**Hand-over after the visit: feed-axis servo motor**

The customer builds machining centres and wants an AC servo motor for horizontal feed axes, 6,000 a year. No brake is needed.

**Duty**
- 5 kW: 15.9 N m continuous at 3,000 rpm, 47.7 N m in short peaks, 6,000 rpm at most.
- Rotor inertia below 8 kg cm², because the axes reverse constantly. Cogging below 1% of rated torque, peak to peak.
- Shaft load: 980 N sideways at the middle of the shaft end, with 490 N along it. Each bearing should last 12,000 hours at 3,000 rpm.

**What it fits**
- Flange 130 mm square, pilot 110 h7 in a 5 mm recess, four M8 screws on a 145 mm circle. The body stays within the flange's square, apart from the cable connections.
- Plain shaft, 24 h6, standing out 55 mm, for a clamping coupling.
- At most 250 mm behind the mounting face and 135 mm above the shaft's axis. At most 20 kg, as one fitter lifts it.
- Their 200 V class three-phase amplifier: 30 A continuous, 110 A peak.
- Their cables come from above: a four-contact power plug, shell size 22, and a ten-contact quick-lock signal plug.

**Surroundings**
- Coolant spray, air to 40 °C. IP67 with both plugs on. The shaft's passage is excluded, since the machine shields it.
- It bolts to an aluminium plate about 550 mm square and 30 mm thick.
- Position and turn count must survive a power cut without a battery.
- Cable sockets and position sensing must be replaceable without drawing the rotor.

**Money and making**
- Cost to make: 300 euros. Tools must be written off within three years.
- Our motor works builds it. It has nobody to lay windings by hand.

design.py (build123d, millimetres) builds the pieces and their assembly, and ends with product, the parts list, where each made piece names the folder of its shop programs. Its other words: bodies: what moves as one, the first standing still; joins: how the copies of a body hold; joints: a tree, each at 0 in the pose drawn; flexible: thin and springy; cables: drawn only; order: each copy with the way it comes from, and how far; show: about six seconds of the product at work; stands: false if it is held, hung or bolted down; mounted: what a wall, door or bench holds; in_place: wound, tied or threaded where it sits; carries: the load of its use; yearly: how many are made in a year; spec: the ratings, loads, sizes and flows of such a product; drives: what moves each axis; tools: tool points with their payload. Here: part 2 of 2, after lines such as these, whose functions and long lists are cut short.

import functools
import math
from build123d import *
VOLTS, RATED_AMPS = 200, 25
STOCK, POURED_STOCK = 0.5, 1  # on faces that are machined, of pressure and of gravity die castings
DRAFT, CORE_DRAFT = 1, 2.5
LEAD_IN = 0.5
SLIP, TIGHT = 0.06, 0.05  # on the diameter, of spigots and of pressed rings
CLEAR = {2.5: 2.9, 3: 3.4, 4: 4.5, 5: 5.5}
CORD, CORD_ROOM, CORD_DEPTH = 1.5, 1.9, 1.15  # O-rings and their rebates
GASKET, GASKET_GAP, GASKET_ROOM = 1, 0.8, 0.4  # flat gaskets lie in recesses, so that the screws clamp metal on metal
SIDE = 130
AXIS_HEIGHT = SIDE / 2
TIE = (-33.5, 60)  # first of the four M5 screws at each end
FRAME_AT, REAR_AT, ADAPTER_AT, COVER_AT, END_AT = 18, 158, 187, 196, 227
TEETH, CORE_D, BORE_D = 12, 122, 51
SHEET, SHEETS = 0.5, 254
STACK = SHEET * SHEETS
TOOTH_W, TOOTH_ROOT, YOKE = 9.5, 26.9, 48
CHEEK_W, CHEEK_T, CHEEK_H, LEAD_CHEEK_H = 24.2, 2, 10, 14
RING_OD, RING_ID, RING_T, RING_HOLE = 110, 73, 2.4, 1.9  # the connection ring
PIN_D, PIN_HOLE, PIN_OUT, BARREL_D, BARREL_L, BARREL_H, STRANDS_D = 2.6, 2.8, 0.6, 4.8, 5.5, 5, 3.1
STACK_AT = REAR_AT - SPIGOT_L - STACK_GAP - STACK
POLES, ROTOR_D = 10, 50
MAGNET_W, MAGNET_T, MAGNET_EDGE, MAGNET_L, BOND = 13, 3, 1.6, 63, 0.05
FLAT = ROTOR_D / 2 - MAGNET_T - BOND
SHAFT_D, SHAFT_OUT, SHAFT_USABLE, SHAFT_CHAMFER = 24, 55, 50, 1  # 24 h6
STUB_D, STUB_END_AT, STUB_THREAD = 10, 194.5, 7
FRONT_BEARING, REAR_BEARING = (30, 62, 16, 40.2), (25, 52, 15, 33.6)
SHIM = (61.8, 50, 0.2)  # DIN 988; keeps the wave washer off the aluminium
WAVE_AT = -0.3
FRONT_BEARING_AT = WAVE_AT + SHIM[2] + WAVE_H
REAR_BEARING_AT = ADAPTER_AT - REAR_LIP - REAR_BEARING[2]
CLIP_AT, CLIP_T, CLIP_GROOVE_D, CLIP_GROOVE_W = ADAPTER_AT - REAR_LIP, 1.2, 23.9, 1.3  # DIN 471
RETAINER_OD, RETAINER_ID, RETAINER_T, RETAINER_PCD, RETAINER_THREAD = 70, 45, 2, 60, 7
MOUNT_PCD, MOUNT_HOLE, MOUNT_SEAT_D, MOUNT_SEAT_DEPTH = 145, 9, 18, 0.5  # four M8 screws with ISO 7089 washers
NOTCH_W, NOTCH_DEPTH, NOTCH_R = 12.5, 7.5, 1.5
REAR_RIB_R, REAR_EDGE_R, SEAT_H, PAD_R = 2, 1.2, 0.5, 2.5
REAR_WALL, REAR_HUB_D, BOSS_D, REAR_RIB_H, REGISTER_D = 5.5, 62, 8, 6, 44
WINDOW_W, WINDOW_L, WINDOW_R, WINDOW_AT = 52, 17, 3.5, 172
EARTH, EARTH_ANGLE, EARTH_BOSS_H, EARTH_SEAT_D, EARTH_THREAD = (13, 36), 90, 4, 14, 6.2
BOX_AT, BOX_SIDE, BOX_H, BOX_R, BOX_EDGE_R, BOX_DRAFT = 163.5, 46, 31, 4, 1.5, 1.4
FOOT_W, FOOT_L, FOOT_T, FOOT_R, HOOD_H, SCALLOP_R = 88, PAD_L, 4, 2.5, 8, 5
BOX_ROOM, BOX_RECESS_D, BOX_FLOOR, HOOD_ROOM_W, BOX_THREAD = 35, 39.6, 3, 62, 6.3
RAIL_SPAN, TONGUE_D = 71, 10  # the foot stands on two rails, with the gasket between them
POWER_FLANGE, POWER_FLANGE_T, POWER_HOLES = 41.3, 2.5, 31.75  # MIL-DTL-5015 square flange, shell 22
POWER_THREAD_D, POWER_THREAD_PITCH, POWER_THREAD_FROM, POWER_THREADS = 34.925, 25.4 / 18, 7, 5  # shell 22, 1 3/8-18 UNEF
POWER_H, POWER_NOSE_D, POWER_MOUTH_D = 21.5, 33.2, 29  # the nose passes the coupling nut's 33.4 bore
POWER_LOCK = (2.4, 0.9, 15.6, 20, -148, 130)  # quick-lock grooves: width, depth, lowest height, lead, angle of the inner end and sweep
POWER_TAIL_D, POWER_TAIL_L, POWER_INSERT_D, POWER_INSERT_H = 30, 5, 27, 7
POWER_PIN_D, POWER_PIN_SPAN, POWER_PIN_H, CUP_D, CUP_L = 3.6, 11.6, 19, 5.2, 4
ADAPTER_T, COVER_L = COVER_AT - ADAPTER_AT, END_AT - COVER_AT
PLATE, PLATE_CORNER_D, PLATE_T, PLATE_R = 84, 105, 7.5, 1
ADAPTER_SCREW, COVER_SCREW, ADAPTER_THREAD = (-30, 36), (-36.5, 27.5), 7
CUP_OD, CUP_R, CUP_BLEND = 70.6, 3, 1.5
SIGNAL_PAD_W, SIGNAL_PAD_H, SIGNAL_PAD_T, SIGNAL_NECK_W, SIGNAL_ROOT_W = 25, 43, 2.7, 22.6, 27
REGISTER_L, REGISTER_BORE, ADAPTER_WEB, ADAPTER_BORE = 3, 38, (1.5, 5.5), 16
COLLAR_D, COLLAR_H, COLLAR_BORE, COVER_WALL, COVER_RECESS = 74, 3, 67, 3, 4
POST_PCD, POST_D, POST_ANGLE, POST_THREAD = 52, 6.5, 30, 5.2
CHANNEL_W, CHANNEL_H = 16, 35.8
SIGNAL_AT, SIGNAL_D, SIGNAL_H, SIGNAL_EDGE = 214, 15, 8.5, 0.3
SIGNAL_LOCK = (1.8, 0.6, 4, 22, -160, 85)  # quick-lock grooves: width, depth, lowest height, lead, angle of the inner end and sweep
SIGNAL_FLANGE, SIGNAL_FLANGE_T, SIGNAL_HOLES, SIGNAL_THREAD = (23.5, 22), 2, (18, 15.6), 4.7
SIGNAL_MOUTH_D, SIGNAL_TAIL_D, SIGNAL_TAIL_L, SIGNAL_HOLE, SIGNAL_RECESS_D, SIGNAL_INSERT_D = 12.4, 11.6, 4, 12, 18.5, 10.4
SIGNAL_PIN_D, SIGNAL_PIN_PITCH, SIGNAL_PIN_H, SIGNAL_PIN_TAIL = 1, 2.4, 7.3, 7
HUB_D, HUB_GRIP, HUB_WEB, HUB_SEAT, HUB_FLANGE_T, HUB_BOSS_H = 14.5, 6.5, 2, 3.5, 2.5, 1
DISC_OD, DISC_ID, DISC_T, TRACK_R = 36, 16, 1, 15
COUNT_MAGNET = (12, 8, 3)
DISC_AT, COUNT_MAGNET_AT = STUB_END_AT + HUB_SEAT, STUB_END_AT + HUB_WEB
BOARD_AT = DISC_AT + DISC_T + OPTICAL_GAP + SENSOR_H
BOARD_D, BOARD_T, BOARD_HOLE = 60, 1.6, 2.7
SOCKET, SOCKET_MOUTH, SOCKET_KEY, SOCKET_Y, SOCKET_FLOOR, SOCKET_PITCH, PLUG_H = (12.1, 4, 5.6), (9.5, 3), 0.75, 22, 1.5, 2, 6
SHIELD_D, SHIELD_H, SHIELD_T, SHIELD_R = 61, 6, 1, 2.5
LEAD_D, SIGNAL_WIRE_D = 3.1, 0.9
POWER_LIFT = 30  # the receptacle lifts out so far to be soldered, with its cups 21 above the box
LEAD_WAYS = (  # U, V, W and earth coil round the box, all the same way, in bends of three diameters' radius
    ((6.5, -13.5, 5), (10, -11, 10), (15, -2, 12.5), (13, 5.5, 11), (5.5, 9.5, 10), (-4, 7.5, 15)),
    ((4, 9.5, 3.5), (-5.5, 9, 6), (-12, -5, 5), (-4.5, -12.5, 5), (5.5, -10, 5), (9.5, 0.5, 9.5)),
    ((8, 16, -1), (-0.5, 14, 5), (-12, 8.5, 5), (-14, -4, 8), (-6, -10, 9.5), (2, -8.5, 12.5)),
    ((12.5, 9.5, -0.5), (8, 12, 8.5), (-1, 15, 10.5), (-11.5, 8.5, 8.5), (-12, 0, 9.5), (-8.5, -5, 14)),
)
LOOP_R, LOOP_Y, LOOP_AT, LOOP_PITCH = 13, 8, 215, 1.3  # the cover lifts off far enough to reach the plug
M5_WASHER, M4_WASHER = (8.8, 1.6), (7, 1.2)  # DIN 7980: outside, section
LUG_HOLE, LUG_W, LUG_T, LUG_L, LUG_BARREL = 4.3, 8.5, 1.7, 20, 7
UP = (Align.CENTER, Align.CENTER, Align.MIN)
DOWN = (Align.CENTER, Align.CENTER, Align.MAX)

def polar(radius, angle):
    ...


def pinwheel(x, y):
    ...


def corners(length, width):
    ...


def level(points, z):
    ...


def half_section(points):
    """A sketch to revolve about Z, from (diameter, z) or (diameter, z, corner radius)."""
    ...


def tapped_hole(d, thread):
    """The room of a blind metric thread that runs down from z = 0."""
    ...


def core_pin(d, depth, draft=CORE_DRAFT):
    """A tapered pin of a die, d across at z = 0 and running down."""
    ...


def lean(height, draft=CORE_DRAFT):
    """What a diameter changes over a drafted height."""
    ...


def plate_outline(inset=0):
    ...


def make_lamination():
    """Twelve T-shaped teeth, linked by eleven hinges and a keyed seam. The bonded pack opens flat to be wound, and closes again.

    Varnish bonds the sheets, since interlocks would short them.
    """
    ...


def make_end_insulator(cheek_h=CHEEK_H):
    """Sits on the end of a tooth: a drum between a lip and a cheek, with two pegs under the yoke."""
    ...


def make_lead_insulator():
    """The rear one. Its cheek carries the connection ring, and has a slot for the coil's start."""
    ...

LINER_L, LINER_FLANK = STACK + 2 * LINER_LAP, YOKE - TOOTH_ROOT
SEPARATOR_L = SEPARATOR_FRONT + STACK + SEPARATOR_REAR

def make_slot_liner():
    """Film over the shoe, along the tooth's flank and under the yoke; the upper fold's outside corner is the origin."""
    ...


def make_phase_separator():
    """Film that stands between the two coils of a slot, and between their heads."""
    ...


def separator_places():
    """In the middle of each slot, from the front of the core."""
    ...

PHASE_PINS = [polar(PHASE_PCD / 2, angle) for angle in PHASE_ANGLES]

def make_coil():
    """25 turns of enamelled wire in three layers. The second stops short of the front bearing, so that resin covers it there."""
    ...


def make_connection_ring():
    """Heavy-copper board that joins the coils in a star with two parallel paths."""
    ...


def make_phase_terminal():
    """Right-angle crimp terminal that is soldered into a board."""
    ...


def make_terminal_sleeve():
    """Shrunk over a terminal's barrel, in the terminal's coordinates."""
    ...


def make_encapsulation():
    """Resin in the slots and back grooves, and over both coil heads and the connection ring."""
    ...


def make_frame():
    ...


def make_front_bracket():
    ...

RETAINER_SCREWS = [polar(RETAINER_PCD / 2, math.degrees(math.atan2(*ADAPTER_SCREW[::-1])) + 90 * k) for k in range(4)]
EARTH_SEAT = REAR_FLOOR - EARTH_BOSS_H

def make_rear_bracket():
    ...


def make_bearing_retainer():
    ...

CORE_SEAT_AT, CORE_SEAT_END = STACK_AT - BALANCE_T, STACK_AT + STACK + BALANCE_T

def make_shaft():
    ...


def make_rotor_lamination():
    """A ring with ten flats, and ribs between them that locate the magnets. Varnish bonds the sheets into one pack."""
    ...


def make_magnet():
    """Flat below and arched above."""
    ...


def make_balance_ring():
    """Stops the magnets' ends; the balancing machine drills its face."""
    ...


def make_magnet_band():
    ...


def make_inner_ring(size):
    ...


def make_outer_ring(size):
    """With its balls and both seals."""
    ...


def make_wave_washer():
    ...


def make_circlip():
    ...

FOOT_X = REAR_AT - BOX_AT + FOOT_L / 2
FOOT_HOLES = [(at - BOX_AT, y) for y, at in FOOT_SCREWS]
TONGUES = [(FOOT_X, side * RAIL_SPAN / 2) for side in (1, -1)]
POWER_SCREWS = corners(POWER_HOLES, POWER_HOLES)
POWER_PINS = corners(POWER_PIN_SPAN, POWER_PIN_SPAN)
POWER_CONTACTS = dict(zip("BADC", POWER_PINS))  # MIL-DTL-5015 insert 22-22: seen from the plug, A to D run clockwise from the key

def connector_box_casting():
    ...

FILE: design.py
def make_connector_box():
    with BuildPart() as box:
        add(connector_box_casting())
        split(bisect_by=Plane.XY.offset(-GASKET_GAP))
        with BuildSketch():
            Rectangle(2 * BOX_SIDE, RAIL_SPAN)
            with Locations(TONGUES):
                Circle(TONGUE_D / 2)
        extrude(amount=-GASKET, mode=Mode.SUBTRACT)
        split(bisect_by=Plane.XY.offset(BOX_H), keep=Keep.BOTTOM)
        with Locations((0, 0, BOX_H)):
            Cylinder(BOX_RECESS_D / 2, GASKET_GAP, align=DOWN, mode=Mode.SUBTRACT)
        with Locations(FOOT_HOLES):
            Hole(CLEAR[4] / 2)
        with Locations(level(POWER_SCREWS, BOX_H)):
            add(tapped_hole(3, BOX_THREAD), mode=Mode.SUBTRACT)
    return box.part


def make_box_gasket():
    """Its two tongues place it in the rails."""
    with BuildPart() as gasket:
        with BuildSketch():
            with Locations((FOOT_X, 0)):
                RectangleRounded(FOOT_L, RAIL_SPAN - 2 * GASKET_ROOM, FOOT_R)
            with Locations(TONGUES):
                Circle(TONGUE_D / 2 - GASKET_ROOM)
            with Locations((WINDOW_AT - BOX_AT - 0.5, 0)):
                RectangleRounded(WINDOW_L + 1, HOOD_ROOM_W, WINDOW_R, mode=Mode.SUBTRACT)
        extrude(amount=GASKET)
    return gasket.part


def make_power_gasket():
    return make_ring(BOX_RECESS_D - 2 * GASKET_ROOM, BOX_ROOM, GASKET)


def thread_ridges(d, pitch, start, count):
    """The crests and roots of a receptacle's coupling thread, as (diameter, z)."""
    steps = ((0, 0), (1.1, 0.38), (1.1, 0.5), (0, 0.88))
    return [(d - depth * pitch, start + (k + along) * pitch) for k in range(count) for depth, along in steps]


def lock_grooves(d, width, depth, start, lead, angle, turn):
    """The three slanted grooves that a quick-lock plug turns into, on a barrel d across."""
    with BuildPart() as groove:
        with BuildLine() as way:
            Helix(lead, lead * turn / 360, d / 2, center=(0, 0, start))
        with BuildSketch(Plane.XZ):
            with Locations((d / 2, start)):
                Rectangle(2 * depth, width)
        sweep(path=way.line, is_frenet=True)
    return [Rot(0, 0, angle + 120 * k) * groove.part for k in range(3)]


def make_power_receptacle():
    nose = POWER_THREAD_FROM + POWER_THREADS * POWER_THREAD_PITCH
    outside = [(POWER_TAIL_D, -POWER_TAIL_L), (POWER_TAIL_D, 0), (POWER_THREAD_D, 0), *thread_ridges(POWER_THREAD_D, POWER_THREAD_PITCH, POWER_THREAD_FROM, POWER_THREADS), (POWER_NOSE_D, nose), (POWER_NOSE_D, POWER_H - 0.6), (POWER_NOSE_D - 1.2, POWER_H)]
    inside = [(POWER_MOUTH_D + 1, POWER_H), (POWER_MOUTH_D, POWER_H - 0.5), (POWER_MOUTH_D, POWER_INSERT_H), (POWER_INSERT_D, POWER_INSERT_H), (POWER_INSERT_D, -POWER_TAIL_L)]
    with BuildPart() as shell:
        revolve(half_section(outside + inside), Axis.Z)
        add(lock_grooves(POWER_NOSE_D, *POWER_LOCK), mode=Mode.SUBTRACT)
        with BuildSketch():
            RectangleRounded(POWER_FLANGE, POWER_FLANGE, BOX_R)
            Circle(POWER_MOUTH_D / 2, mode=Mode.SUBTRACT)
            with Locations(POWER_SCREWS):
                Circle(CLEAR[3] / 2, mode=Mode.SUBTRACT)
        extrude(amount=POWER_FLANGE_T)
        with Locations((-POWER_MOUTH_D / 2, 0, POWER_INSERT_H)):
            Box(2.4, 2.2, POWER_H - POWER_INSERT_H - 2, align=UP)  # the plug's key
    return shell.part


def make_power_insert():
    with BuildPart() as insert:
        with Locations((0, 0, -POWER_TAIL_L)):
            Cylinder((POWER_INSERT_D + TIGHT) / 2, POWER_TAIL_L + POWER_INSERT_H, align=UP)
        with Locations(POWER_PINS):
            Hole((POWER_PIN_D - TIGHT) / 2)
    return insert.part


def make_power_contact():
    """A pin with a solder cup."""
    cup = -POWER_TAIL_L - CUP_L
    with BuildPart() as contact:
        revolve(half_section([(0, POWER_PIN_H), (POWER_PIN_D, POWER_PIN_H, 1.5), (POWER_PIN_D, -POWER_TAIL_L), (CUP_D, -POWER_TAIL_L), (CUP_D, cup), (POWER_PIN_D, cup), (POWER_PIN_D, -POWER_TAIL_L - 1), (0, -POWER_TAIL_L - 1)]), Axis.Z)
    return contact.part


# Encoder

POSTS = [polar(POST_PCD / 2, POST_ANGLE + 120 * k) for k in range(3)]
POST_TOP = BOARD_AT - ADAPTER_AT
SIGNAL_SCREWS = corners(*SIGNAL_HOLES)
SIGNAL_PINS = [(row * SIGNAL_PIN_PITCH * math.sqrt(3) / 2, (k - (count - 1) / 2) * SIGNAL_PIN_PITCH) for row, count in ((0, 4), (-1, 3), (1, 3)) for k in range(count)]


@functools.cache
def adapter_plate_casting():
    front, collar, (recess, floor) = -REGISTER_L - STOCK, ADAPTER_T + COLLAR_H + STOCK, ADAPTER_WEB
    with BuildPart() as casting:
        with BuildSketch(Plane.XY.offset(-STOCK)):
            add(plate_outline())
        extrude(amount=ADAPTER_T + 2 * STOCK, taper=DRAFT)
        revolve(half_section([(0, front), (REGISTER_D + STOCK, front), (REGISTER_D + 2 * STOCK, -STOCK), (COLLAR_D + 2 * STOCK, ADAPTER_T), (COLLAR_D + STOCK, collar), (0, collar)]), Axis.Z)
        revolve(half_section([(0, front), (REGISTER_BORE, front), (REGISTER_BORE - lean(recess - front, 5), recess, 1), (ADAPTER_BORE, recess), (ADAPTER_BORE + lean(floor - recess, 5), floor),
                              (COLLAR_BORE - lean(collar - floor, 4), floor, 1.5), (COLLAR_BORE, collar), (0, collar)]), Axis.Z, mode=Mode.SUBTRACT)
        with Locations(level(POSTS, floor - 1)):
            add(core_pin(POST_D + 0.5, POST_TOP + STOCK - floor + 1), rotation=(180, 0, 0))
    return casting.part


def make_adapter_plate():
    far, register, collar, top = 2 * PLATE, REGISTER_D - SLIP, COLLAR_D - SLIP, ADAPTER_T + COLLAR_H
    with BuildPart() as adapter:
        add(adapter_plate_casting())
        revolve(half_section([(far, 0), (register, 0), (register, LEAD_IN - REGISTER_L), (register - 2 * LEAD_IN, -REGISTER_L), (0, -REGISTER_L), (0, -ADAPTER_T), (far, -ADAPTER_T)]), Axis.Z, mode=Mode.SUBTRACT)
        revolve(half_section([(far, ADAPTER_T), (collar, ADAPTER_T), (collar, top - LEAD_IN), (collar - 2 * LEAD_IN, top), (BOARD_D + 2, top), (BOARD_D + 2, POST_TOP), (0, POST_TOP), (0, COVER_L), (far, COVER_L)]), Axis.Z, mode=Mode.SUBTRACT)
        with Locations(pinwheel(*ADAPTER_SCREW)):
            Hole(CLEAR[4] / 2)
        with Locations(pinwheel(*COVER_SCREW)):
            Hole(3 / 2)  # M3, through
        with Locations(level(POSTS, POST_TOP)):
            add(tapped_hole(2.5, POST_THREAD), mode=Mode.SUBTRACT)
    return adapter.part


def signal_pad():
    """The seat of the encoder receptacle, on a waisted neck."""
    half, neck, foot = (width / 2 + STOCK for width in (SIGNAL_PAD_W, SIGNAL_NECK_W, SIGNAL_ROOT_W))
    top, lip, root = SIGNAL_PAD_H + 2 * STOCK, SIGNAL_PAD_H - SIGNAL_PAD_T, math.sqrt((CUP_OD / 2 - 1.5) ** 2 - foot**2)
    waist = (lip + root) / 2
    with BuildPart() as pad:
        with BuildSketch(Plane.XY.offset(-STOCK)):
            with BuildLine():
                Polyline((-foot, root), (-foot, root - 5), (foot, root - 5), (foot, root))
                ThreePointArc((foot, root), (neck, waist), (half, lip))
                Polyline((half, lip), (half, top), (-half, top), (-half, lip))
                ThreePointArc((-half, lip), (-neck, waist), (-foot, root))
            make_face()
        extrude(amount=COVER_L + STOCK, taper=DRAFT)
    return pad.part


@functools.cache
def encoder_cover_casting():
    """Square plate, cup and receptacle pad in one."""
    floor, room, reach = COVER_L - COVER_WALL, CUP_OD - 2 * COVER_WALL, PLATE / 2 - SCALLOP_R
    with BuildPart() as casting:
        with BuildSketch(Plane.XY.offset(-STOCK)) as plate:
            Rectangle(PLATE, PLATE)
            with Locations(pinwheel(ADAPTER_SCREW[0] - reach / 2 + SCALLOP_R, ADAPTER_SCREW[1] + reach / 2 - SCALLOP_R)):
                RectangleRounded(reach, reach, SCALLOP_R - 0.5, mode=Mode.SUBTRACT)
            fillet([v for v in plate.vertices() if max(abs(v.X), abs(v.Y)) > PLATE / 2 - 0.01], CUP_BLEND)
        extrude(amount=PLATE_T + STOCK, taper=DRAFT)
        fillet(casting.edges().group_by(Axis.Z)[-1], PLATE_R)
        revolve(half_section([(0, PLATE_T), (CUP_OD, PLATE_T), (CUP_OD - lean(COVER_L - PLATE_T, DRAFT), COVER_L, CUP_R), (0, COVER_L)]), Axis.Z)
        fillet([e for e in casting.edges().filter_by(GeomType.CIRCLE) if abs(e.radius - CUP_OD / 2) < 0.01], CUP_BLEND)
        add(signal_pad())
        revolve(half_section([(0, -STOCK), (COLLAR_D - STOCK, -STOCK), (COLLAR_D - 2 * STOCK, COVER_RECESS - STOCK), (room, COVER_RECESS - STOCK), (room - lean(floor - COVER_RECESS, 1.8), floor, 1.5), (0, floor)]), Axis.Z, mode=Mode.SUBTRACT)
        with BuildSketch(Plane.XY.offset(-STOCK)):
            with Locations((0, CHANNEL_H - CHANNEL_W / 2)):
                RectangleRounded(CHANNEL_W, CHANNEL_W, CUP_R)
        extrude(amount=floor + STOCK - 2, taper=1.8, mode=Mode.SUBTRACT)
    return casting.part


def make_encoder_cover():
    far, rebate, centre = 2 * PLATE, COLLAR_D + 2 * CORD_ROOM, SIGNAL_AT - COVER_AT
    with BuildPart() as cover:
        add(encoder_cover_casting())
        revolve(half_section([(far, 0), (rebate, 0), (rebate, CORD_DEPTH), (COLLAR_D + LEAD_IN, CORD_DEPTH), (COLLAR_D, CORD_DEPTH + LEAD_IN), (COLLAR_D, COVER_RECESS), (0, COVER_RECESS), (0, -PLATE_T), (far, -PLATE_T)]), Axis.Z, mode=Mode.SUBTRACT)
        split(bisect_by=Plane.XZ.offset(-SIGNAL_PAD_H))
        with Locations(pinwheel(*COVER_SCREW)):
            Hole(CLEAR[3] / 2)
        with Locations((0, SIGNAL_PAD_H, centre)):
            Cylinder(SIGNAL_HOLE / 2, SIGNAL_PAD_H - BOARD_D / 2 + 2, rotation=(-90, 0, 0), align=DOWN, mode=Mode.SUBTRACT)
            Cylinder(SIGNAL_RECESS_D / 2, GASKET_GAP, rotation=(-90, 0, 0), align=DOWN, mode=Mode.SUBTRACT)
        with Locations([(across, SIGNAL_PAD_H, centre + along) for along, across in SIGNAL_SCREWS]):
            add(tapped_hole(2.5, SIGNAL_THREAD), rotation=(-90, 0, 0), mode=Mode.SUBTRACT)
    return cover.part


def make_magnetic_shield():
    """A drawn dish that keeps stray fields off the turn counter."""
    inner = SHIELD_D - 2 * SHIELD_T
    with BuildPart() as shield:
        revolve(half_section([(0, 0), (SHIELD_D, 0, SHIELD_R + SHIELD_T), (SHIELD_D, SHIELD_H), (inner, SHIELD_H), (inner, SHIELD_T, SHIELD_R), (0, SHIELD_T)]), Axis.Z)
    return shield.part


def make_disc_hub():
    """Its floor, z = 0, bears on the shaft's end."""
    top, boss, back = HUB_SEAT + HUB_BOSS_H, DISC_ID - 0.1, HUB_SEAT - HUB_FLANGE_T
    with BuildPart() as hub:
        revolve(half_section([(0, -HUB_GRIP), (HUB_D, -HUB_GRIP), (HUB_D, back), (DISC_OD, back), (DISC_OD, HUB_SEAT), (boss, HUB_SEAT), (boss, top - 0.3), (boss - 0.6, top), (0, top)]), Axis.Z)
        revolve(half_section([(0, -HUB_GRIP), (STUB_D + 2 * LEAD_IN, -HUB_GRIP), (STUB_D, LEAD_IN - HUB_GRIP), (STUB_D, 0), (0, 0)]), Axis.Z, mode=Mode.SUBTRACT)
        with Locations((0, 0, HUB_WEB)):
            Cylinder(COUNT_MAGNET[0] / 2 + 0.1, top, align=UP, mode=Mode.SUBTRACT)
        Hole(CLEAR[3] / 2)
    return hub.part


def make_ring(outside, bore, thickness):
    with BuildPart() as ring:
        Cylinder(outside / 2, thickness, align=UP)
        Hole(bore / 2)
    return ring.part


def make_count_magnet():
    with BuildPart() as magnet:
        add(make_ring(*COUNT_MAGNET))
        chamfer(magnet.edges().filter_by(GeomType.CIRCLE), 0.25)
    return magnet.part


def make_encoder_board():
    with BuildPart() as board:
        Cylinder(BOARD_D / 2, BOARD_T, align=UP)
        with Locations(POSTS):
            Hole(BOARD_HOLE / 2)
    return board.part


def keyed_outline(grow=0):
    """Two cut corners let the plug in one way only."""
    with BuildSketch() as outline:
        Rectangle(*(size + grow for size in SOCKET_MOUTH))
        chamfer(outline.vertices().group_by(Axis.Y)[0], SOCKET_KEY)
    return outline.sketch


def make_harness_socket():
    with BuildPart() as socket:
        Box(*SOCKET, align=UP)
        with BuildSketch(Plane.XY.offset(SOCKET_FLOOR)):
            add(keyed_outline())
        extrude(amount=SOCKET[2], mode=Mode.SUBTRACT)
    return socket.part


def make_harness_plug():
    with BuildPart() as plug:
        extrude(keyed_outline(TIGHT), amount=PLUG_H)
    return plug.part


def make_signal_gasket():
    return make_ring(SIGNAL_RECESS_D - 2 * GASKET_ROOM, SIGNAL_HOLE + GASKET_ROOM, GASKET)


def make_encoder_receptacle():
    """A smooth barrel with quick-lock grooves, on a flange."""
    outside = [(SIGNAL_TAIL_D, -SIGNAL_TAIL_L), (SIGNAL_TAIL_D, 0), (SIGNAL_D, 0), (SIGNAL_D, SIGNAL_H - SIGNAL_EDGE), (SIGNAL_D - 2 * SIGNAL_EDGE, SIGNAL_H)]
    inside = [(SIGNAL_MOUTH_D, SIGNAL_H), (SIGNAL_MOUTH_D, SIGNAL_FLANGE_T), (SIGNAL_INSERT_D, SIGNAL_FLANGE_T), (SIGNAL_INSERT_D, -SIGNAL_TAIL_L)]
    with BuildPart() as shell:
        revolve(half_section(outside + inside), Axis.Z)
        add(lock_grooves(SIGNAL_D, *SIGNAL_LOCK), mode=Mode.SUBTRACT)
        with BuildSketch():
            RectangleRounded(*SIGNAL_FLANGE, PAD_R)
            Circle(SIGNAL_MOUTH_D / 2, mode=Mode.SUBTRACT)
            with Locations(SIGNAL_SCREWS):
                Circle(CLEAR[2.5] / 2, mode=Mode.SUBTRACT)
        extrude(amount=SIGNAL_FLANGE_T)
        with Locations((-SIGNAL_MOUTH_D / 2, 0, SIGNAL_FLANGE_T)):
            Box(1.4, 1.4, SIGNAL_PIN_H - SIGNAL_FLANGE_T, align=UP)  # the plug's key
    return shell.part


def make_signal_insert():
    with BuildPart() as insert:
        with Locations((0, 0, -SIGNAL_TAIL_L)):
            Cylinder((SIGNAL_INSERT_D + TIGHT) / 2, SIGNAL_TAIL_L + SIGNAL_FLANGE_T, align=UP)
        with Locations(SIGNAL_PINS):
            Hole((SIGNAL_PIN_D - TIGHT) / 2)
    return insert.part


def make_signal_contact():
    with BuildPart() as contact:
        revolve(half_section([(0, -SIGNAL_PIN_TAIL), (SIGNAL_PIN_D, -SIGNAL_PIN_TAIL), (SIGNAL_PIN_D, SIGNAL_PIN_H, 0.4), (0, SIGNAL_PIN_H)]), Axis.Z)
    return contact.part


# Standard parts

def shank(d, length):
    return [(d, 0), (d, 0.12 * d - length), (0.76 * d, -length), (0, -length)]


def make_cap_screw(d, length):
    """ISO 4762."""
    head, key = {3: (5.5, 2.5), 4: (7, 3), 5: (8.5, 4)}[d]
    with BuildPart() as screw:
        revolve(half_section([(0, d), (0.9 * head, d), (head, 0.9 * d), (head, 0), *shank(d, length)]), Axis.Z)
        with BuildSketch(Plane.XY.offset(d)):
            RegularPolygon(key / 2, 6, major_radius=False)
        extrude(amount=-0.55 * d, mode=Mode.SUBTRACT)
    return screw.part


def make_pan_screw(d, length):
    """ISO 7045."""
    head, height = {2.5: (5, 2.1), 3: (5.6, 2.4), 4: (8, 3.1)}[d]
    with BuildPart() as screw:
        revolve(half_section([(0, height), (head, height, 0.55 * height), (head, 0), *shank(d, length)]), Axis.Z)
        with BuildSketch(Plane.XY.offset(height)):
            Rectangle(0.5 * head, 0.12 * head)
            Rectangle(0.12 * head, 0.5 * head)
        extrude(amount=-0.6 * height, mode=Mode.SUBTRACT)
    return screw.part


def make_spring_washer(size):
    outside, section = size
    with BuildPart() as washer:
        add(make_ring(outside, outside - 2 * section, section))
        with Locations(Location((outside / 2, 0, section / 2), (30, 0, 0))):
            Box(outside / 2, 0.12 * section + 0.1, 4 * section, mode=Mode.SUBTRACT)
    return washer.part


def make_o_ring(bore):
    with BuildPart() as ring:
        Torus((bore + CORD) / 2, CORD / 2)
    return ring.part


def make_earth_terminal():
    end = LUG_L - LUG_W / 2
    with BuildPart() as lug:
        with BuildSketch():
            Circle(LUG_W / 2)
            with Locations((LUG_W / 4, 0)):
                Rectangle(LUG_W / 2 + 0.2, LUG_W)
            Circle(LUG_HOLE / 2, mode=Mode.SUBTRACT)
        extrude(amount=LUG_T)
        with BuildSketch(Plane.YZ.offset(LUG_W / 2)):
            with Locations((0, LUG_T / 2)):
                RectangleRounded(LUG_W, LUG_T, 0.2 * LUG_T)
        with BuildSketch(Plane.YZ.offset(end - LUG_BARREL)):
            with Locations((0, BARREL_D / 2)):
                RectangleRounded(BARREL_D, BARREL_D, BARREL_D / 2 - 0.02)
        loft()
        with BuildSketch(Plane.YZ.offset(end - LUG_BARREL)):
            with Locations((0, BARREL_D / 2)):
                Circle(BARREL_D / 2)
        extrude(amount=LUG_BARREL)
        with BuildSketch(Plane.YZ.offset(end)):
            with Locations((0, BARREL_D / 2)):
                Circle(STRANDS_D / 2)
        extrude(amount=-LUG_BARREL, mode=Mode.SUBTRACT)
    return lug.part


# Places in the product

def at(z, x=0, y=0):
    """A round piece's place: z behind the mounting face, x across and y above the axis."""
    return Plane((z, x, AXIS_HEIGHT + y), x_dir=(0, 1, 0), z_dir=(1, 0, 0)).location


def point(z, x=0, y=0):
    return [z, x, AXIS_HEIGHT + y]


FLIP = Rot(0, 180, 0)
RING_AT = STACK_AT + STACK + LEAD_CHEEK_H
BOX_Z = SIDE + GASKET_GAP
POWER_Z = BOX_Z + BOX_H
SIGNAL_Z = AXIS_HEIGHT + SIGNAL_PAD_H
SQUEEZE = (GASKET + GASKET_GAP) / 2
PLUG_AT = BOARD_AT + BOARD_T + SOCKET_FLOOR

if __name__ == "__main__":
    teeth = [at(STACK_AT) * Rot(0, 0, k * 360 / TEETH) for k in range(TEETH)]
    poles = [at(STACK_AT) * Rot(0, 0, k * 360 / POLES) * Pos(0, FLAT + BOND) for k in range(POLES)]
    lamination, insulator, lead_insulator, liner, separator, coil = make_lamination(), make_end_insulator(), make_lead_insulator(), make_slot_liner(), make_phase_separator(), make_coil()
    rotor_lamination, magnet = make_rotor_lamination(), make_magnet()
    terminal, sleeve, balance_ring, frame_o_ring = make_phase_terminal(), make_terminal_sleeve(), make_balance_ring(), make_o_ring(CORE_D)
    power_contact, signal_contact = make_power_contact(), make_signal_contact()
    washer_m5, washer_m4 = make_spring_washer(M5_WASHER), make_spring_washer(M4_WASHER)
    m5x20, m5x40, m4x16 = make_cap_screw(5, 20), make_cap_screw(5, 40), make_cap_screw(4, 16)
    m4x12, m3x12, m3x8, m25x6 = (make_pan_screw(*size) for size in ((4, 12), (3, 12), (3, 8), (2.5, 6)))
    assembly = Compound(children=[
        *[at(STACK_AT + k * SHEET) * lamination for k in range(SHEETS)],  # Lamination
        *[tooth * FLIP * insulator for tooth in teeth],  # End insulator
        *[tooth * Pos(0, 0, STACK) * lead_insulator for tooth in teeth],  # Lead insulator
        *[tooth * Pos(0, YOKE, STACK / 2) * side * Pos(TOOTH_W / 2, 0) * liner for tooth in teeth for side in (Pos(), FLIP)],  # Slot liner
        *[tooth * coil for tooth in teeth],  # Coil
        *[at(STACK_AT) * place * separator for place in separator_places()],  # Phase separator
        at(RING_AT) * make_connection_ring(),  # Connection ring-1
        *[at(RING_AT + RING_T, x, y) * terminal for x, y in PHASE_PINS],  # Phase terminal
        *[at(RING_AT + RING_T, x, y) * sleeve for x, y in PHASE_PINS],  # Terminal sleeve
        at(STACK_AT) * make_encapsulation(),  # Encapsulation-1
        at(FRAME_AT) * make_frame(),  # Frame-1
        at(0) * make_front_bracket(),  # Front bracket-1
        at(REAR_AT) * make_rear_bracket(),  # Rear bracket-1
        *[at(z) * frame_o_ring for z in (FRAME_AT + CORD_DEPTH / 2, REAR_AT - CORD_DEPTH / 2)],  # Frame O-ring
        *[at(NOTCH_DEPTH, x, y) * FLIP * washer_m5 for x, y in pinwheel(*TIE)],  # Spring washer M5
        *[at(ADAPTER_AT - SEAT_H, x, y) * washer_m5 for x, y in pinwheel(*TIE)],  # Spring washer M5
        *[at(NOTCH_DEPTH - M5_WASHER[1], x, y) * FLIP * m5x20 for x, y in pinwheel(*TIE)],  # Front screw
        *[at(ADAPTER_AT - SEAT_H + M5_WASHER[1], x, y) * m5x40 for x, y in pinwheel(*TIE)],  # Rear screw
        at(0) * make_shaft(),  # Shaft-1
        *[at(STACK_AT + k * SHEET) * rotor_lamination for k in range(SHEETS)],  # Rotor lamination
        *[pole * Pos(0, 0, z) * magnet for pole in poles for z in (0, STACK - MAGNET_L)],  # Magnet
        *[at(z) * balance_ring for z in (CORE_SEAT_AT, STACK_AT + STACK)],  # Balance ring
        at(CORE_SEAT_AT) * make_magnet_band(),  # Magnet band-1
        at(FRONT_BEARING_AT) * make_inner_ring(FRONT_BEARING),  # Front bearing inner ring-1
        at(FRONT_BEARING_AT) * make_outer_ring(FRONT_BEARING),  # Front bearing outer ring-1
        at(WAVE_AT) * make_ring(*SHIM),  # Shim-1
        at(WAVE_AT + SHIM[2]) * make_wave_washer(),  # Wave washer-1
        at(REAR_BEARING_AT) * make_inner_ring(REAR_BEARING),  # Rear bearing inner ring-1

        at(REAR_BEARING_AT) * make_outer_ring(REAR_BEARING),  # Rear bearing outer ring-1
        at(CLIP_AT) * make_circlip(),  # Circlip-1
        at(REAR_BEARING_AT - RETAINER_T) * make_bearing_retainer(),  # Bearing retainer-1
        *[at(REAR_BEARING_AT - RETAINER_T, x, y) * FLIP * m3x8 for x, y in RETAINER_SCREWS],  # Retainer screw
        at(REAR_AT + EARTH_SEAT, *EARTH) * Rot(0, 0, EARTH_ANGLE) * Rot(180, 0, 0) * make_earth_terminal(),  # Earth terminal-1
        at(REAR_AT + EARTH_SEAT - LUG_T, *EARTH) * FLIP * washer_m4,  # Spring washer M4-1
        at(REAR_AT + EARTH_SEAT - LUG_T - M4_WASHER[1], *EARTH) * FLIP * make_pan_screw(4, 8),  # Earth screw-1
        Pos(BOX_AT, 0, BOX_Z - SQUEEZE) * make_box_gasket(),  # Box gasket-1
        Pos(BOX_AT, 0, BOX_Z) * make_connector_box(),  # Connector box-1
        *[Pos(BOX_AT + x, y, BOX_Z + FOOT_T) * m4x12 for x, y in FOOT_HOLES],  # Box screw
        Pos(BOX_AT, 0, POWER_Z - SQUEEZE) * make_power_gasket(),  # Power gasket-1
        Pos(BOX_AT, 0, POWER_Z) * make_power_receptacle(),  # Power receptacle-1
        Pos(BOX_AT, 0, POWER_Z) * make_power_insert(),  # Power insert-1
        *[Pos(BOX_AT + x, y, POWER_Z) * power_contact for x, y in POWER_PINS],  # Power contact
        *[Pos(BOX_AT + x, y, POWER_Z + POWER_FLANGE_T) * m3x8 for x, y in POWER_SCREWS],  # Power receptacle screw
        at(ADAPTER_AT - CORD_DEPTH / 2) * make_o_ring(REGISTER_D),  # Adapter O-ring-1
        at(ADAPTER_AT) * make_adapter_plate(),  # Adapter plate-1
        *[at(COVER_AT, x, y) * washer_m4 for x, y in pinwheel(*ADAPTER_SCREW)],  # Spring washer M4
        *[at(COVER_AT + M4_WASHER[1], x, y) * m4x16 for x, y in pinwheel(*ADAPTER_SCREW)],  # Adapter screw
        at(STUB_END_AT) * make_disc_hub(),  # Disc hub-1
        at(DISC_AT) * make_ring(DISC_OD, DISC_ID, DISC_T),  # Code disc-1
        at(COUNT_MAGNET_AT) * make_count_magnet(),  # Counter magnet-1
        at(COUNT_MAGNET_AT) * make_cap_screw(3, 8),  # Hub screw-1
        at(BOARD_AT) * make_encoder_board(),  # Encoder board-1
        *[at(BOARD_AT + BOARD_T, x, y) * m25x6 for x, y in POSTS],  # Board screw
        at(BOARD_AT + BOARD_T, 0, SOCKET_Y) * make_harness_socket(),  # Harness socket-1
        at(PLUG_AT, 0, SOCKET_Y) * make_harness_plug(),  # Harness plug-1
        at(COVER_AT + CORD_DEPTH / 2) * make_o_ring(COLLAR_D),  # Cover O-ring-1
        at(COVER_AT) * make_encoder_cover(),  # Encoder cover-1
        at(END_AT - COVER_WALL) * FLIP * make_magnetic_shield(),  # Magnetic shield-1
        *[at(COVER_AT + PLATE_T, x, y) * m3x12 for x, y in pinwheel(*COVER_SCREW)],  # Cover screw
        Pos(SIGNAL_AT, 0, SIGNAL_Z - SQUEEZE) * make_signal_gasket(),  # Signal gasket-1
        Pos(SIGNAL_AT, 0, SIGNAL_Z) * make_encoder_receptacle(),  # Encoder receptacle-1
        Pos(SIGNAL_AT, 0, SIGNAL_Z) * make_signal_insert(),  # Signal insert-1
        *[Pos(SIGNAL_AT + x, y, SIGNAL_Z) * signal_contact for x, y in SIGNAL_PINS],  # Signal contact
        *[Pos(SIGNAL_AT + x, y, SIGNAL_Z + SIGNAL_FLANGE_T) * m25x6 for x, y in SIGNAL_SCREWS],  # Encoder receptacle screw
    ])


def copies(name, count, first=1):
    return [f"{name}-{k}" for k in range(first, first + count)]


def put(names, way=None, travel=30):
    return {"put": names if isinstance(names, list) else [names], **({"from": way, "travel": travel} if way else {})}


FRONT, REAR, ABOVE = [-1, 0, 0], [1, 0, 0], [0, 0, 1]


def outward(k, count):
    return [0, *polar(1, 90 + k * 360 / count)]


def pack_steps(sheet):
    """The die stacks the sheets in its choke; the pack is then baked under pressure, which sets the varnish."""
    first, *others = copies(sheet, SHEETS)
    return [put(first)] + [put(name, REAR, 2) for name in others]


def pack_bonds(sheet):
    names = copies(sheet, SHEETS)
    return [[name, following, "glue"] for name, following in zip(names, names[1:])]


def tooth_steps(k):
    """Line a tooth, cap it and wind it."""
    caps = [put(f"End insulator-{k + 1}", FRONT, 10), put(f"Lead insulator-{k + 1}", REAR, 10)]
    return [put(copies("Slot liner", 2, 2 * k + 1), REAR, LINER_L + 5), *caps, {"put": [f"Coil-{k + 1}"], "in_place": "wound"}]


def magnet_seats():
    """Each magnet with the sheets under its two ends."""
    under = round(MAGNET_L / SHEET)
    rows = ((1, under), (SHEETS - under + 1, SHEETS))
    return [(name, f"Rotor lamination-{sheet}") for k, name in enumerate(copies("Magnet", 2 * POLES)) for sheet in rows[k % 2]]


def power_lead(start, heading, way, pin, colour):
    cup = [BOX_AT + pin[0], pin[1], POWER_Z - POWER_TAIL_L - CUP_L]
    return {"d": LEAD_D, "finish": colour, "through": [["housing", start, heading], *[["housing", [BOX_AT + x, y, BOX_Z + z]] for x, y, z in way], ["housing", cup, ABOVE]]}


def signal_wire(k, colour):
    across, pin = (k - 1.5) * SOCKET_PITCH, SIGNAL_PINS[k][1]
    loop = [point(LOOP_AT + k * LOOP_PITCH, x, LOOP_Y + y) for x, y in (polar(LOOP_R, angle) for angle in range(135, 406, 45))]
    return {"d": SIGNAL_WIRE_D, "finish": colour, "through": [["housing", point(PLUG_AT + PLUG_H, across, SOCKET_Y), REAR], *[["housing", p] for p in loop],
                                                              ["housing", point(SIGNAL_AT + (k - 2) * LOOP_PITCH, pin + 4, SOCKET_Y + 5)], ["housing", [SIGNAL_AT, pin, SIGNAL_Z - SIGNAL_PIN_TAIL], ABOVE]]}


PHASE_ENDS = [point(RING_AT + RING_T + BARREL_H, x, y + BARREL_L) for x, y in PHASE_PINS]
EARTH_WAY = polar(1, EARTH_ANGLE)
EARTH_END = point(REAR_AT + EARTH_SEAT - BARREL_D / 2, *(p + way * (LUG_L - LUG_W / 2) for p, way in zip(EARTH, EARTH_WAY)))
LOCKED = [("Hub screw", 1, "Shaft-1"), ("Retainer screw", 4, "Rear bracket-1"), ("Box screw", 4, "Rear bracket-1"), ("Power receptacle screw", 4, "Connector box-1"),
          ("Board screw", 3, "Adapter plate-1"), ("Cover screw", 4, "Adapter plate-1"), ("Encoder receptacle screw", 4, "Encoder cover-1")]
BLACK = "#141416 paint"
POWER_UNIT = "flanged circular power receptacle, shell 22, 4 pins, 500 V 46 A, IP67, quick-lock and 1 3/8-18 UNEF"
SIGNAL_UNIT = "flanged circular signal receptacle, 10 pins, 100 V 3 A, IP67, quick-lock"
BEARING_6206, BEARING_6205 = "ball bearing 6206-2RS, 30 x 62 x 16", "BEARING 6205"  # both are C3, with seals and grease for 150 C

product = {
    "name": "AC servo motor, 5 kW, 130 mm flange",
    "yearly": 6000,
    "pieces": {
        "Frame": {"folder": "frame", "material": "aluminium 6063-T6", "finish": BLACK},
        "Front bracket": {"folder": "front_bracket", "material": "aluminium A356", "finish": "aluminium"},
        "Rear bracket": {"folder": "rear_bracket", "material": "aluminium A380", "finish": BLACK},
        "Lamination": {"folder": "lamination", "material": "electrical steel M400-50A", "finish": "steel"},
        "End insulator": {"folder": "end_insulator", "material": "PPS-GF40", "finish": "#e8e2cf plastic"},
        "Lead insulator": {"folder": "lead_insulator", "material": "PPS-GF40", "finish": "#e8e2cf plastic"},
        "Phase separator": {"folder": "phase_separator", "material": "PET", "finish": "white plastic"},  # the same laminate as the liner
        "Slot liner": {"folder": "slot_liner", "material": "PET", "finish": "white plastic"},  # class F laminate of polyester and aramid paper
        "Coil": {"folder": "coil", "material": "copper", "finish": "copper", "flexible": True},  # 7.5 m of soft enamelled wire, wound in place
        "Connection ring": {"folder": "connection_ring", "material": "FR4", "finish": "green plastic"},
        "Shaft": {"folder": "shaft", "material": "steel C45", "finish": "bright steel"},
        "Rotor lamination": {"folder": "rotor_lamination", "material": "electrical steel M400-50A", "finish": "steel"},
        "Balance ring": {"folder": "balance_ring", "material": "brass C360", "finish": "brass"},
        "Bearing retainer": {"folder": "bearing_retainer", "material": "structural steel S355", "finish": "zinc steel"},
        "Connector box": {"folder": "connector_box", "material": "aluminium A380", "finish": BLACK},
        "Box gasket": {"folder": "box_gasket", "material": "rubber FKM", "finish": "black rubber"},
        "Power gasket": {"folder": "power_gasket", "material": "rubber FKM", "finish": "black rubber"},
        "Signal gasket": {"folder": "signal_gasket", "material": "rubber FKM", "finish": "black rubber"},
        "Adapter plate": {"folder": "adapter_plate", "material": "aluminium A380", "finish": "aluminium"},
        "Encoder cover": {"folder": "encoder_cover", "material": "aluminium A380", "finish": BLACK},
        "Magnetic shield": {"folder": "magnetic_shield", "material": "steel DC01", "finish": "zinc steel"},
        "Disc hub": {"folder": "disc_hub", "material": "aluminium 6061-T6", "finish": "aluminium"},
        "Encoder board": {"folder": "encoder_board", "material": "FR4", "finish": "green plastic"},
        "Magnet": {"bought": "arched neodymium magnet N48UH, 63 x 13 x 3, 180 C, coated", "material": "neodymium magnet", "finish": "dark grey paint", "grams": 15.6},
        "Magnet band": {"bought": "epoxy glass-fibre banding tape 0.15, class H", "material": "glass fibre", "finish": "clear", "grams": 6},
        "Encapsulation": {"bought": "alumina-filled epoxy potting resin, 2.3 g/cm3, class F", "material": "epoxy resin", "finish": "clear", "grams": 497},
        "Phase terminal": {"bought": "right-angle solder-in crimp terminal 4 mm2, 35 A", "material": "copper, tinned", "finish": "tin", "grams": 1.3},
        "Terminal sleeve": {"bought": "heat-shrink tube 6.4, 6 long, 175 C, 600 V", "material": "rubber FKM", "finish": "black rubber", "grams": 0.1},
        "Earth terminal": {"bought": "bare ring terminal 4 mm2, M4", "material": "copper, tinned", "finish": "tin", "grams": 1.5},
        "Front bearing inner ring": {"bought": BEARING_6206, "material": "bearing steel", "finish": "bright steel", "grams": 65},
        "Front bearing outer ring": {"bought": BEARING_6206, "material": "bearing steel", "finish": "bright steel", "grams": 135},
        "Rear bearing inner ring": {"bought": BEARING_6205},
        "Rear bearing outer ring": {"bought": BEARING_6205},
        "Wave washer": {"bought": "wave spring washer for bearing 6206, 61.6 x 52.3 x 0.7, 120 N", "material": "spring steel", "finish": "bright steel", "grams": 4.6},
        "Shim": {"bought": "shim ring DIN 988 50 x 62 x 0.2", "material": "spring steel", "finish": "bright steel", "grams": 1.6},
        "Circlip": {"bought": "shaft circlip DIN 471 25 x 1.2, groove 23.9 x 1.3", "material": "spring steel", "finish": "blackened spring steel", "grams": 1.8},
        "Power receptacle": {"bought": POWER_UNIT, "material": "aluminium", "finish": "#2c2e31 paint", "grams": 28},
        "Power insert": {"bought": POWER_UNIT, "material": "PBT-GF30 V0", "finish": "black plastic", "grams": 10},
        "Power contact": {"bought": POWER_UNIT, "material": "brass", "finish": "silver", "grams": 2.5},
        "Encoder receptacle": {"bought": SIGNAL_UNIT, "material": "zinc", "finish": "nickel", "grams": 7},
        "Signal insert": {"bought": SIGNAL_UNIT, "material": "PBT-GF30 V0", "finish": "black plastic", "grams": 0.7},
        "Signal contact": {"bought": SIGNAL_UNIT, "material": "brass", "finish": "gold", "grams": 0.1},
        "Code disc": {"bought": "reflective encoder code disc, 360 lines and an absolute track, chrome on glass, 36 x 16 x 1", "material": "glass", "finish": "chrome", "grams": 2},
        "Counter magnet": {"bought": "ring magnet 12 x 8 x 3, magnetised across, neodymium N35SH, 150 C", "material": "neodymium magnet", "finish": "nickel", "grams": 1.4},
        "Harness socket": {"bought": "Harwin Datamate L-Tek header, single row, 4 pins, 3 A, 125 C", "material": "PPS-GF40", "finish": "black plastic", "grams": 0.4},
        "Harness plug": {"bought": "Harwin Datamate L-Tek plug with 4 crimp contacts, 3 A, 125 C", "material": "PPS-GF40", "finish": "black plastic", "grams": 0.3},
        "Frame O-ring": {"bought": "ORING 122x1.5", "material": "rubber FKM"},
        "Adapter O-ring": {"bought": "ORING 44x1.5", "material": "rubber FKM"},
        "Cover O-ring": {"bought": "ORING 74x1.5", "material": "rubber FKM"},
        "Spring washer M5": {"bought": "spring lock washer M5, DIN 7980, square section, 5.1 x 8.8 x 1.6", "material": "zinc steel", "finish": "zinc steel", "grams": 0.42},
        "Spring washer M4": {"bought": "spring lock washer M4, DIN 7980, square section, 4.1 x 7 x 1.2", "material": "zinc steel", "finish": "zinc steel", "grams": 0.19},
        "Front screw": {"bought": "ISO4762 M5x20", "finish": "zinc steel"},
        "Rear screw": {"bought": "ISO4762 M5x40", "finish": "zinc steel"},
        "Adapter screw": {"bought": "ISO4762 M4x16", "finish": "zinc steel"},
        "Hub screw": {"bought": "ISO4762 M3x8", "finish": "stainless steel"},
        "Box screw": {"bought": "ISO7045 M4x12", "finish": "zinc steel"},
        "Earth screw": {"bought": "ISO7045 M4x8", "finish": "zinc steel"},
        "Cover screw": {"bought": "ISO7045 M3x12", "finish": "zinc steel"},
        "Power receptacle screw": {"bought": "ISO7045 M3x8", "finish": "zinc steel"},
        "Retainer screw": {"bought": "ISO7045 M3x8", "finish": "zinc steel"},
        "Board screw": {"bought": "ISO7045 M2.5x6", "finish": "zinc steel"},
        "Encoder receptacle screw": {"bought": "ISO7045 M2.5x6", "finish": "nickel"},
    },
    "bodies": {
        "housing": ["Frame-1"],
        "rotor": ["Shaft-1", *copies("Rotor lamination", SHEETS), *copies("Magnet", 2 * POLES), *copies("Balance ring", 2), "Magnet band-1", "Front bearing inner ring-1", "Rear bearing inner ring-1", "Circlip-1", "Disc hub-1", "Code disc-1", "Counter magnet-1", "Hub screw-1"],
    },
    "joins": [
        *pack_bonds("Lamination"),  # class H self-bonding varnish on the strip
        *pack_bonds("Rotor lamination"),
        *[[name, "Frame-1", "press"] for name in copies("Lamination", SHEETS)],  # shrunk on
        *[[magnet, sheet, "glue"] for magnet, sheet in magnet_seats()],
        *[[name, "Shaft-1", "press"] for name in [*copies("Rotor lamination", SHEETS), *copies("Balance ring", 2), "Front bearing inner ring-1", "Rear bearing inner ring-1"]],
        *[["Magnet band-1", name, "glue"] for name in copies("Balance ring", 2)],  # its resin also bonds to the magnets' crowns, and so ties the rings to them
        ["Circlip-1", "Shaft-1", "snap"],
        ["Code disc-1", "Disc hub-1", "glue"],
        ["Counter magnet-1", "Disc hub-1", "glue"],
        *[[name, "Connection ring-1", "solder"] for name in copies("Coil", TEETH) + copies("Phase terminal", 3)],
        *[[sleeve, terminal, "press"] for sleeve, terminal in zip(copies("Terminal sleeve", 3), copies("Phase terminal", 3))],  # shrunk on by heat
        *[["Encapsulation-1", name, "glue"] for name in ["Frame-1", "Connection ring-1", *copies("End insulator", TEETH), *copies("Lead insulator", TEETH), *copies("Phase separator", TEETH)]],
        ["Power insert-1", "Power receptacle-1", "press"],
        *[[name, "Power insert-1", "press"] for name in copies("Power contact", len(POWER_PINS))],
        ["Signal insert-1", "Encoder receptacle-1", "press"],
        *[[name, "Signal insert-1", "press"] for name in copies("Signal contact", len(SIGNAL_PINS))],
        ["Harness socket-1", "Encoder board-1", "solder"],
        ["Harness plug-1", "Harness socket-1", "press"],  # held by its contacts and a detent, and pulled out by hand
        ["Magnetic shield-1", "Encoder cover-1", "glue"],
        *[[name, part, "glue"] for screw, count, part in LOCKED for name in copies(screw, count)],  # medium thread lock on each screw that has no spring washer
    ],
    "joints": [{"name": "shaft", "type": "hinge", "on": "housing", "moves": "rotor", "at": point(0), "axis": [1, 0, 0]}],
    # Ten poles of alternating sign and 50 turns in series per phase give 15.9 N m at 25.4 A and, as the teeth saturate, 47.7 N m at 100 A, with the magnets at 125 C.
    # 200 V carries the peak torque to 2500 rpm and the rated to 4000; from there to 6000 the amplifier weakens the field.
    # The rated load loses about 340 W, through the frame and the flange: on an aluminium plate of 550 x 550 x 30 the winding stands about 90 K above the air.
    # The encoder board then stands 70 K above it, at 110 C in air of 40 C: its parts are all of the 125 C grade, and the amplifier trips at 120 C.
    "drives": [{"joint": "shaft", "by": ["Coil-1", "Magnet-1"], "rated": 15.9, "peak": 47.7, "speed": 36000, "brake": False}],
    "tools": [{"on": "Shaft-1", "at": point(-SHAFT_OUT / 2), "payload_kg": 100}],  # the rating is 980 N across the middle of the shaft end
    # Power rail: three phases, 200 V class, 25 A rated and 100 A peak for seconds, from the amplifier through the power receptacle.
    #   Its contacts are those of the usual servo cable: A is U, B is V, C is W and D is earth.
    #   Three 4 mm2 ETFE leads (U red, V white, W black) run to the phase terminals of the connection ring, which feeds the twelve coils.
    #   The green and yellow lead earths the rear bracket at a screw of its own; the other castings and the frame meet it on unpainted faces.
    # Encoder rail: 5 V, 0.1 A, from the amplifier through the encoder receptacle.
    #   Four ETFE wires (5 V red, 0 V black, RS-485 pair blue and white) run to the plug on the encoder board.
    # There is no brake, fan or fuse. The breaker, the overload trip, the stop button and safe torque off are the amplifier's, which has its own cabinet.
    #   It also trips on the temperature that the encoder board reports.
    "cables": [
        power_lead(PHASE_ENDS[0], ABOVE, LEAD_WAYS[0], POWER_CONTACTS["A"], "red plastic"),
        power_lead(PHASE_ENDS[1], ABOVE, LEAD_WAYS[1], POWER_CONTACTS["B"], "white plastic"),
        power_lead(PHASE_ENDS[2], ABOVE, LEAD_WAYS[2], POWER_CONTACTS["C"], "black plastic"),
        power_lead(EARTH_END, [0, *EARTH_WAY], LEAD_WAYS[3], POWER_CONTACTS["D"], "#7fb620 plastic"),
        *[signal_wire(k, f"{colour} plastic") for k, colour in enumerate(("red", "black", "blue", "white"))],
    ],
    "order": [
        *pack_steps("Lamination"),
        *[step for k in range(TEETH) for step in tooth_steps(k)],  # the pack lies open at its hinges in the winder, and is then closed round a mandrel until its key locks
        put(copies("Phase separator", TEETH), REAR, SEPARATOR_L + 10),
        put("Frame-1", FRONT, 155),  # heated to 200 C, with 0.3 of play; the mandrel comes out and the registers are turned when it has cooled
        {"group": "connection", "steps": [put("Connection ring-1"), put(copies("Phase terminal", 3), REAR, 10), put(copies("Terminal sleeve", 3), ABOVE, 10)]},
        put("@connection", REAR, 15),
        {"put": ["Encapsulation-1"], "in_place": "poured"},
        {"group": "rotor core", "steps": pack_steps("Rotor lamination")},
        {"group": "rear end", "steps": [
            put("Rear bracket-1"),
            put("Earth terminal-1", FRONT, 30),
            put("Spring washer M4-1", FRONT, 30),
            put("Earth screw-1", FRONT, 30),
            put(["Rear bearing inner ring-1", "Rear bearing outer ring-1"], FRONT, 35),
            put("Bearing retainer-1", FRONT, 20),
            put(copies("Retainer screw", 4), FRONT, 25),
            put("Frame O-ring-2", FRONT, 10),
        ]},
        {"group": "rotor", "steps": [
            put("Shaft-1"),
            put("Balance ring-1", REAR, 180),
            put("@rotor core", REAR, 180),  # one bonded pack, warmed to 150 C and pressed up to the ring
            put("Balance ring-2", REAR, 50),
            *[put(copies("Magnet", 2, 2 * k + 1), outward(k, POLES), 10) for k in range(POLES)],  # each between two ribs and against its balance ring
            {"put": ["Magnet band-1"], "in_place": "wound"},
            put("@rear end", REAR, 45),  # after balancing; the press's sleeve passes through the bracket and bears on the inner ring
            put("Circlip-1", REAR, 15),
        ]},
        put("@rotor", REAR, 240),  # run in between the shaft's two centres, in line with the frame's front register; it stops short while the leads are passed through the window
        put(copies("Spring washer M5", 4, 5), REAR, 10),
        put(copies("Rear screw", 4), REAR, 45),
        put(["Front bearing inner ring-1", "Front bearing outer ring-1"], FRONT, 80),  # pressed by its inner ring, over the front centre and against the rear one
        {"group": "front end", "steps": [put("Front bracket-1"), put("Shim-1", REAR, 25), put("Wave washer-1", REAR, 25), put("Frame O-ring-1", REAR, 10)]},
        put("@front end", FRONT, 80),
        put(copies("Spring washer M5", 4), FRONT, 15),
        put(copies("Front screw", 4), FRONT, 30),
        put("Box gasket-1", ABOVE, 10),
        put("Connector box-1", ABOVE, 20),
        put(copies("Box screw", 4), ABOVE, 40),
        put("Power gasket-1", ABOVE, 10),
        put(["Power receptacle-1", "Power insert-1", *copies("Power contact", 4)], ABOVE, POWER_LIFT),  # the leads are soldered and sleeved at this height, and coil up as it is turned down
        put(copies("Power receptacle screw", 4), ABOVE, 30),
        put("Adapter O-ring-1", REAR, 15),
        put("Adapter plate-1", REAR, 15),
        put(copies("Spring washer M4", 4, 2), REAR, 10),
        put(copies("Adapter screw", 4), REAR, 25),
        {"group": "disc", "steps": [put("Disc hub-1"), put("Code disc-1", REAR, 10), put("Counter magnet-1", REAR, 10)]},
        put("@disc", REAR, 15),
        put("Hub screw-1", REAR, 20),
        {"group": "board", "steps": [put("Encoder board-1"), put("Harness socket-1", REAR, 10)]},
        put("@board", REAR, 10),
        put(copies("Board screw", 3), REAR, 15),
        put("Harness plug-1", REAR, 10),  # it hangs on the cover's wires
        put("Cover O-ring-1", REAR, 20),
        {"group": "cover", "steps": [
            put("Encoder cover-1"),
            put("Magnetic shield-1", FRONT, 35),
            put("Signal gasket-1", ABOVE, 10),
            put(["Encoder receptacle-1", "Signal insert-1", *copies("Signal contact", len(SIGNAL_PINS))], ABOVE, 12),
            put(copies("Encoder receptacle screw", 4), ABOVE, 15),
        ]},
        put("@cover", REAR, 25),
        put(copies("Cover screw", 4), REAR, 40),
    ],
    "show": [
        {"move": {"shaft": 90}, "seconds": 0.8},
        {"move": {"shaft": 180}, "seconds": 0.8},
        {"move": {"shaft": -180}, "seconds": 1.4},
        {"move": {"shaft": 1440}, "seconds": 3, "steady": True},
    ],
    "stands": False,
    "mounted": ["Front bracket-1"],
    "carries": [{"on": ["Shaft-1"], "newtons": 980}],
    "spec": {
        "size": [SHAFT_OUT + END_AT, SIDE, POWER_Z + POWER_H],
        "grams": 17000,
        "volts": VOLTS,
        "watts": 5000,
        "ip": 67,
        "mates": [["Front bracket-1", f"PCD {MOUNT_PCD}"]],
        "loads": [{"on": "Shaft-1", "newtons": 980, "way": [0, 0, -1], "at": point(-SHAFT_OUT / 2)}, {"on": "Shaft-1", "newtons": 490, "way": FRONT, "at": point(-SHAFT_OUT)}, {"joint": "shaft", "newton_metres": 47.7}],
    },
}
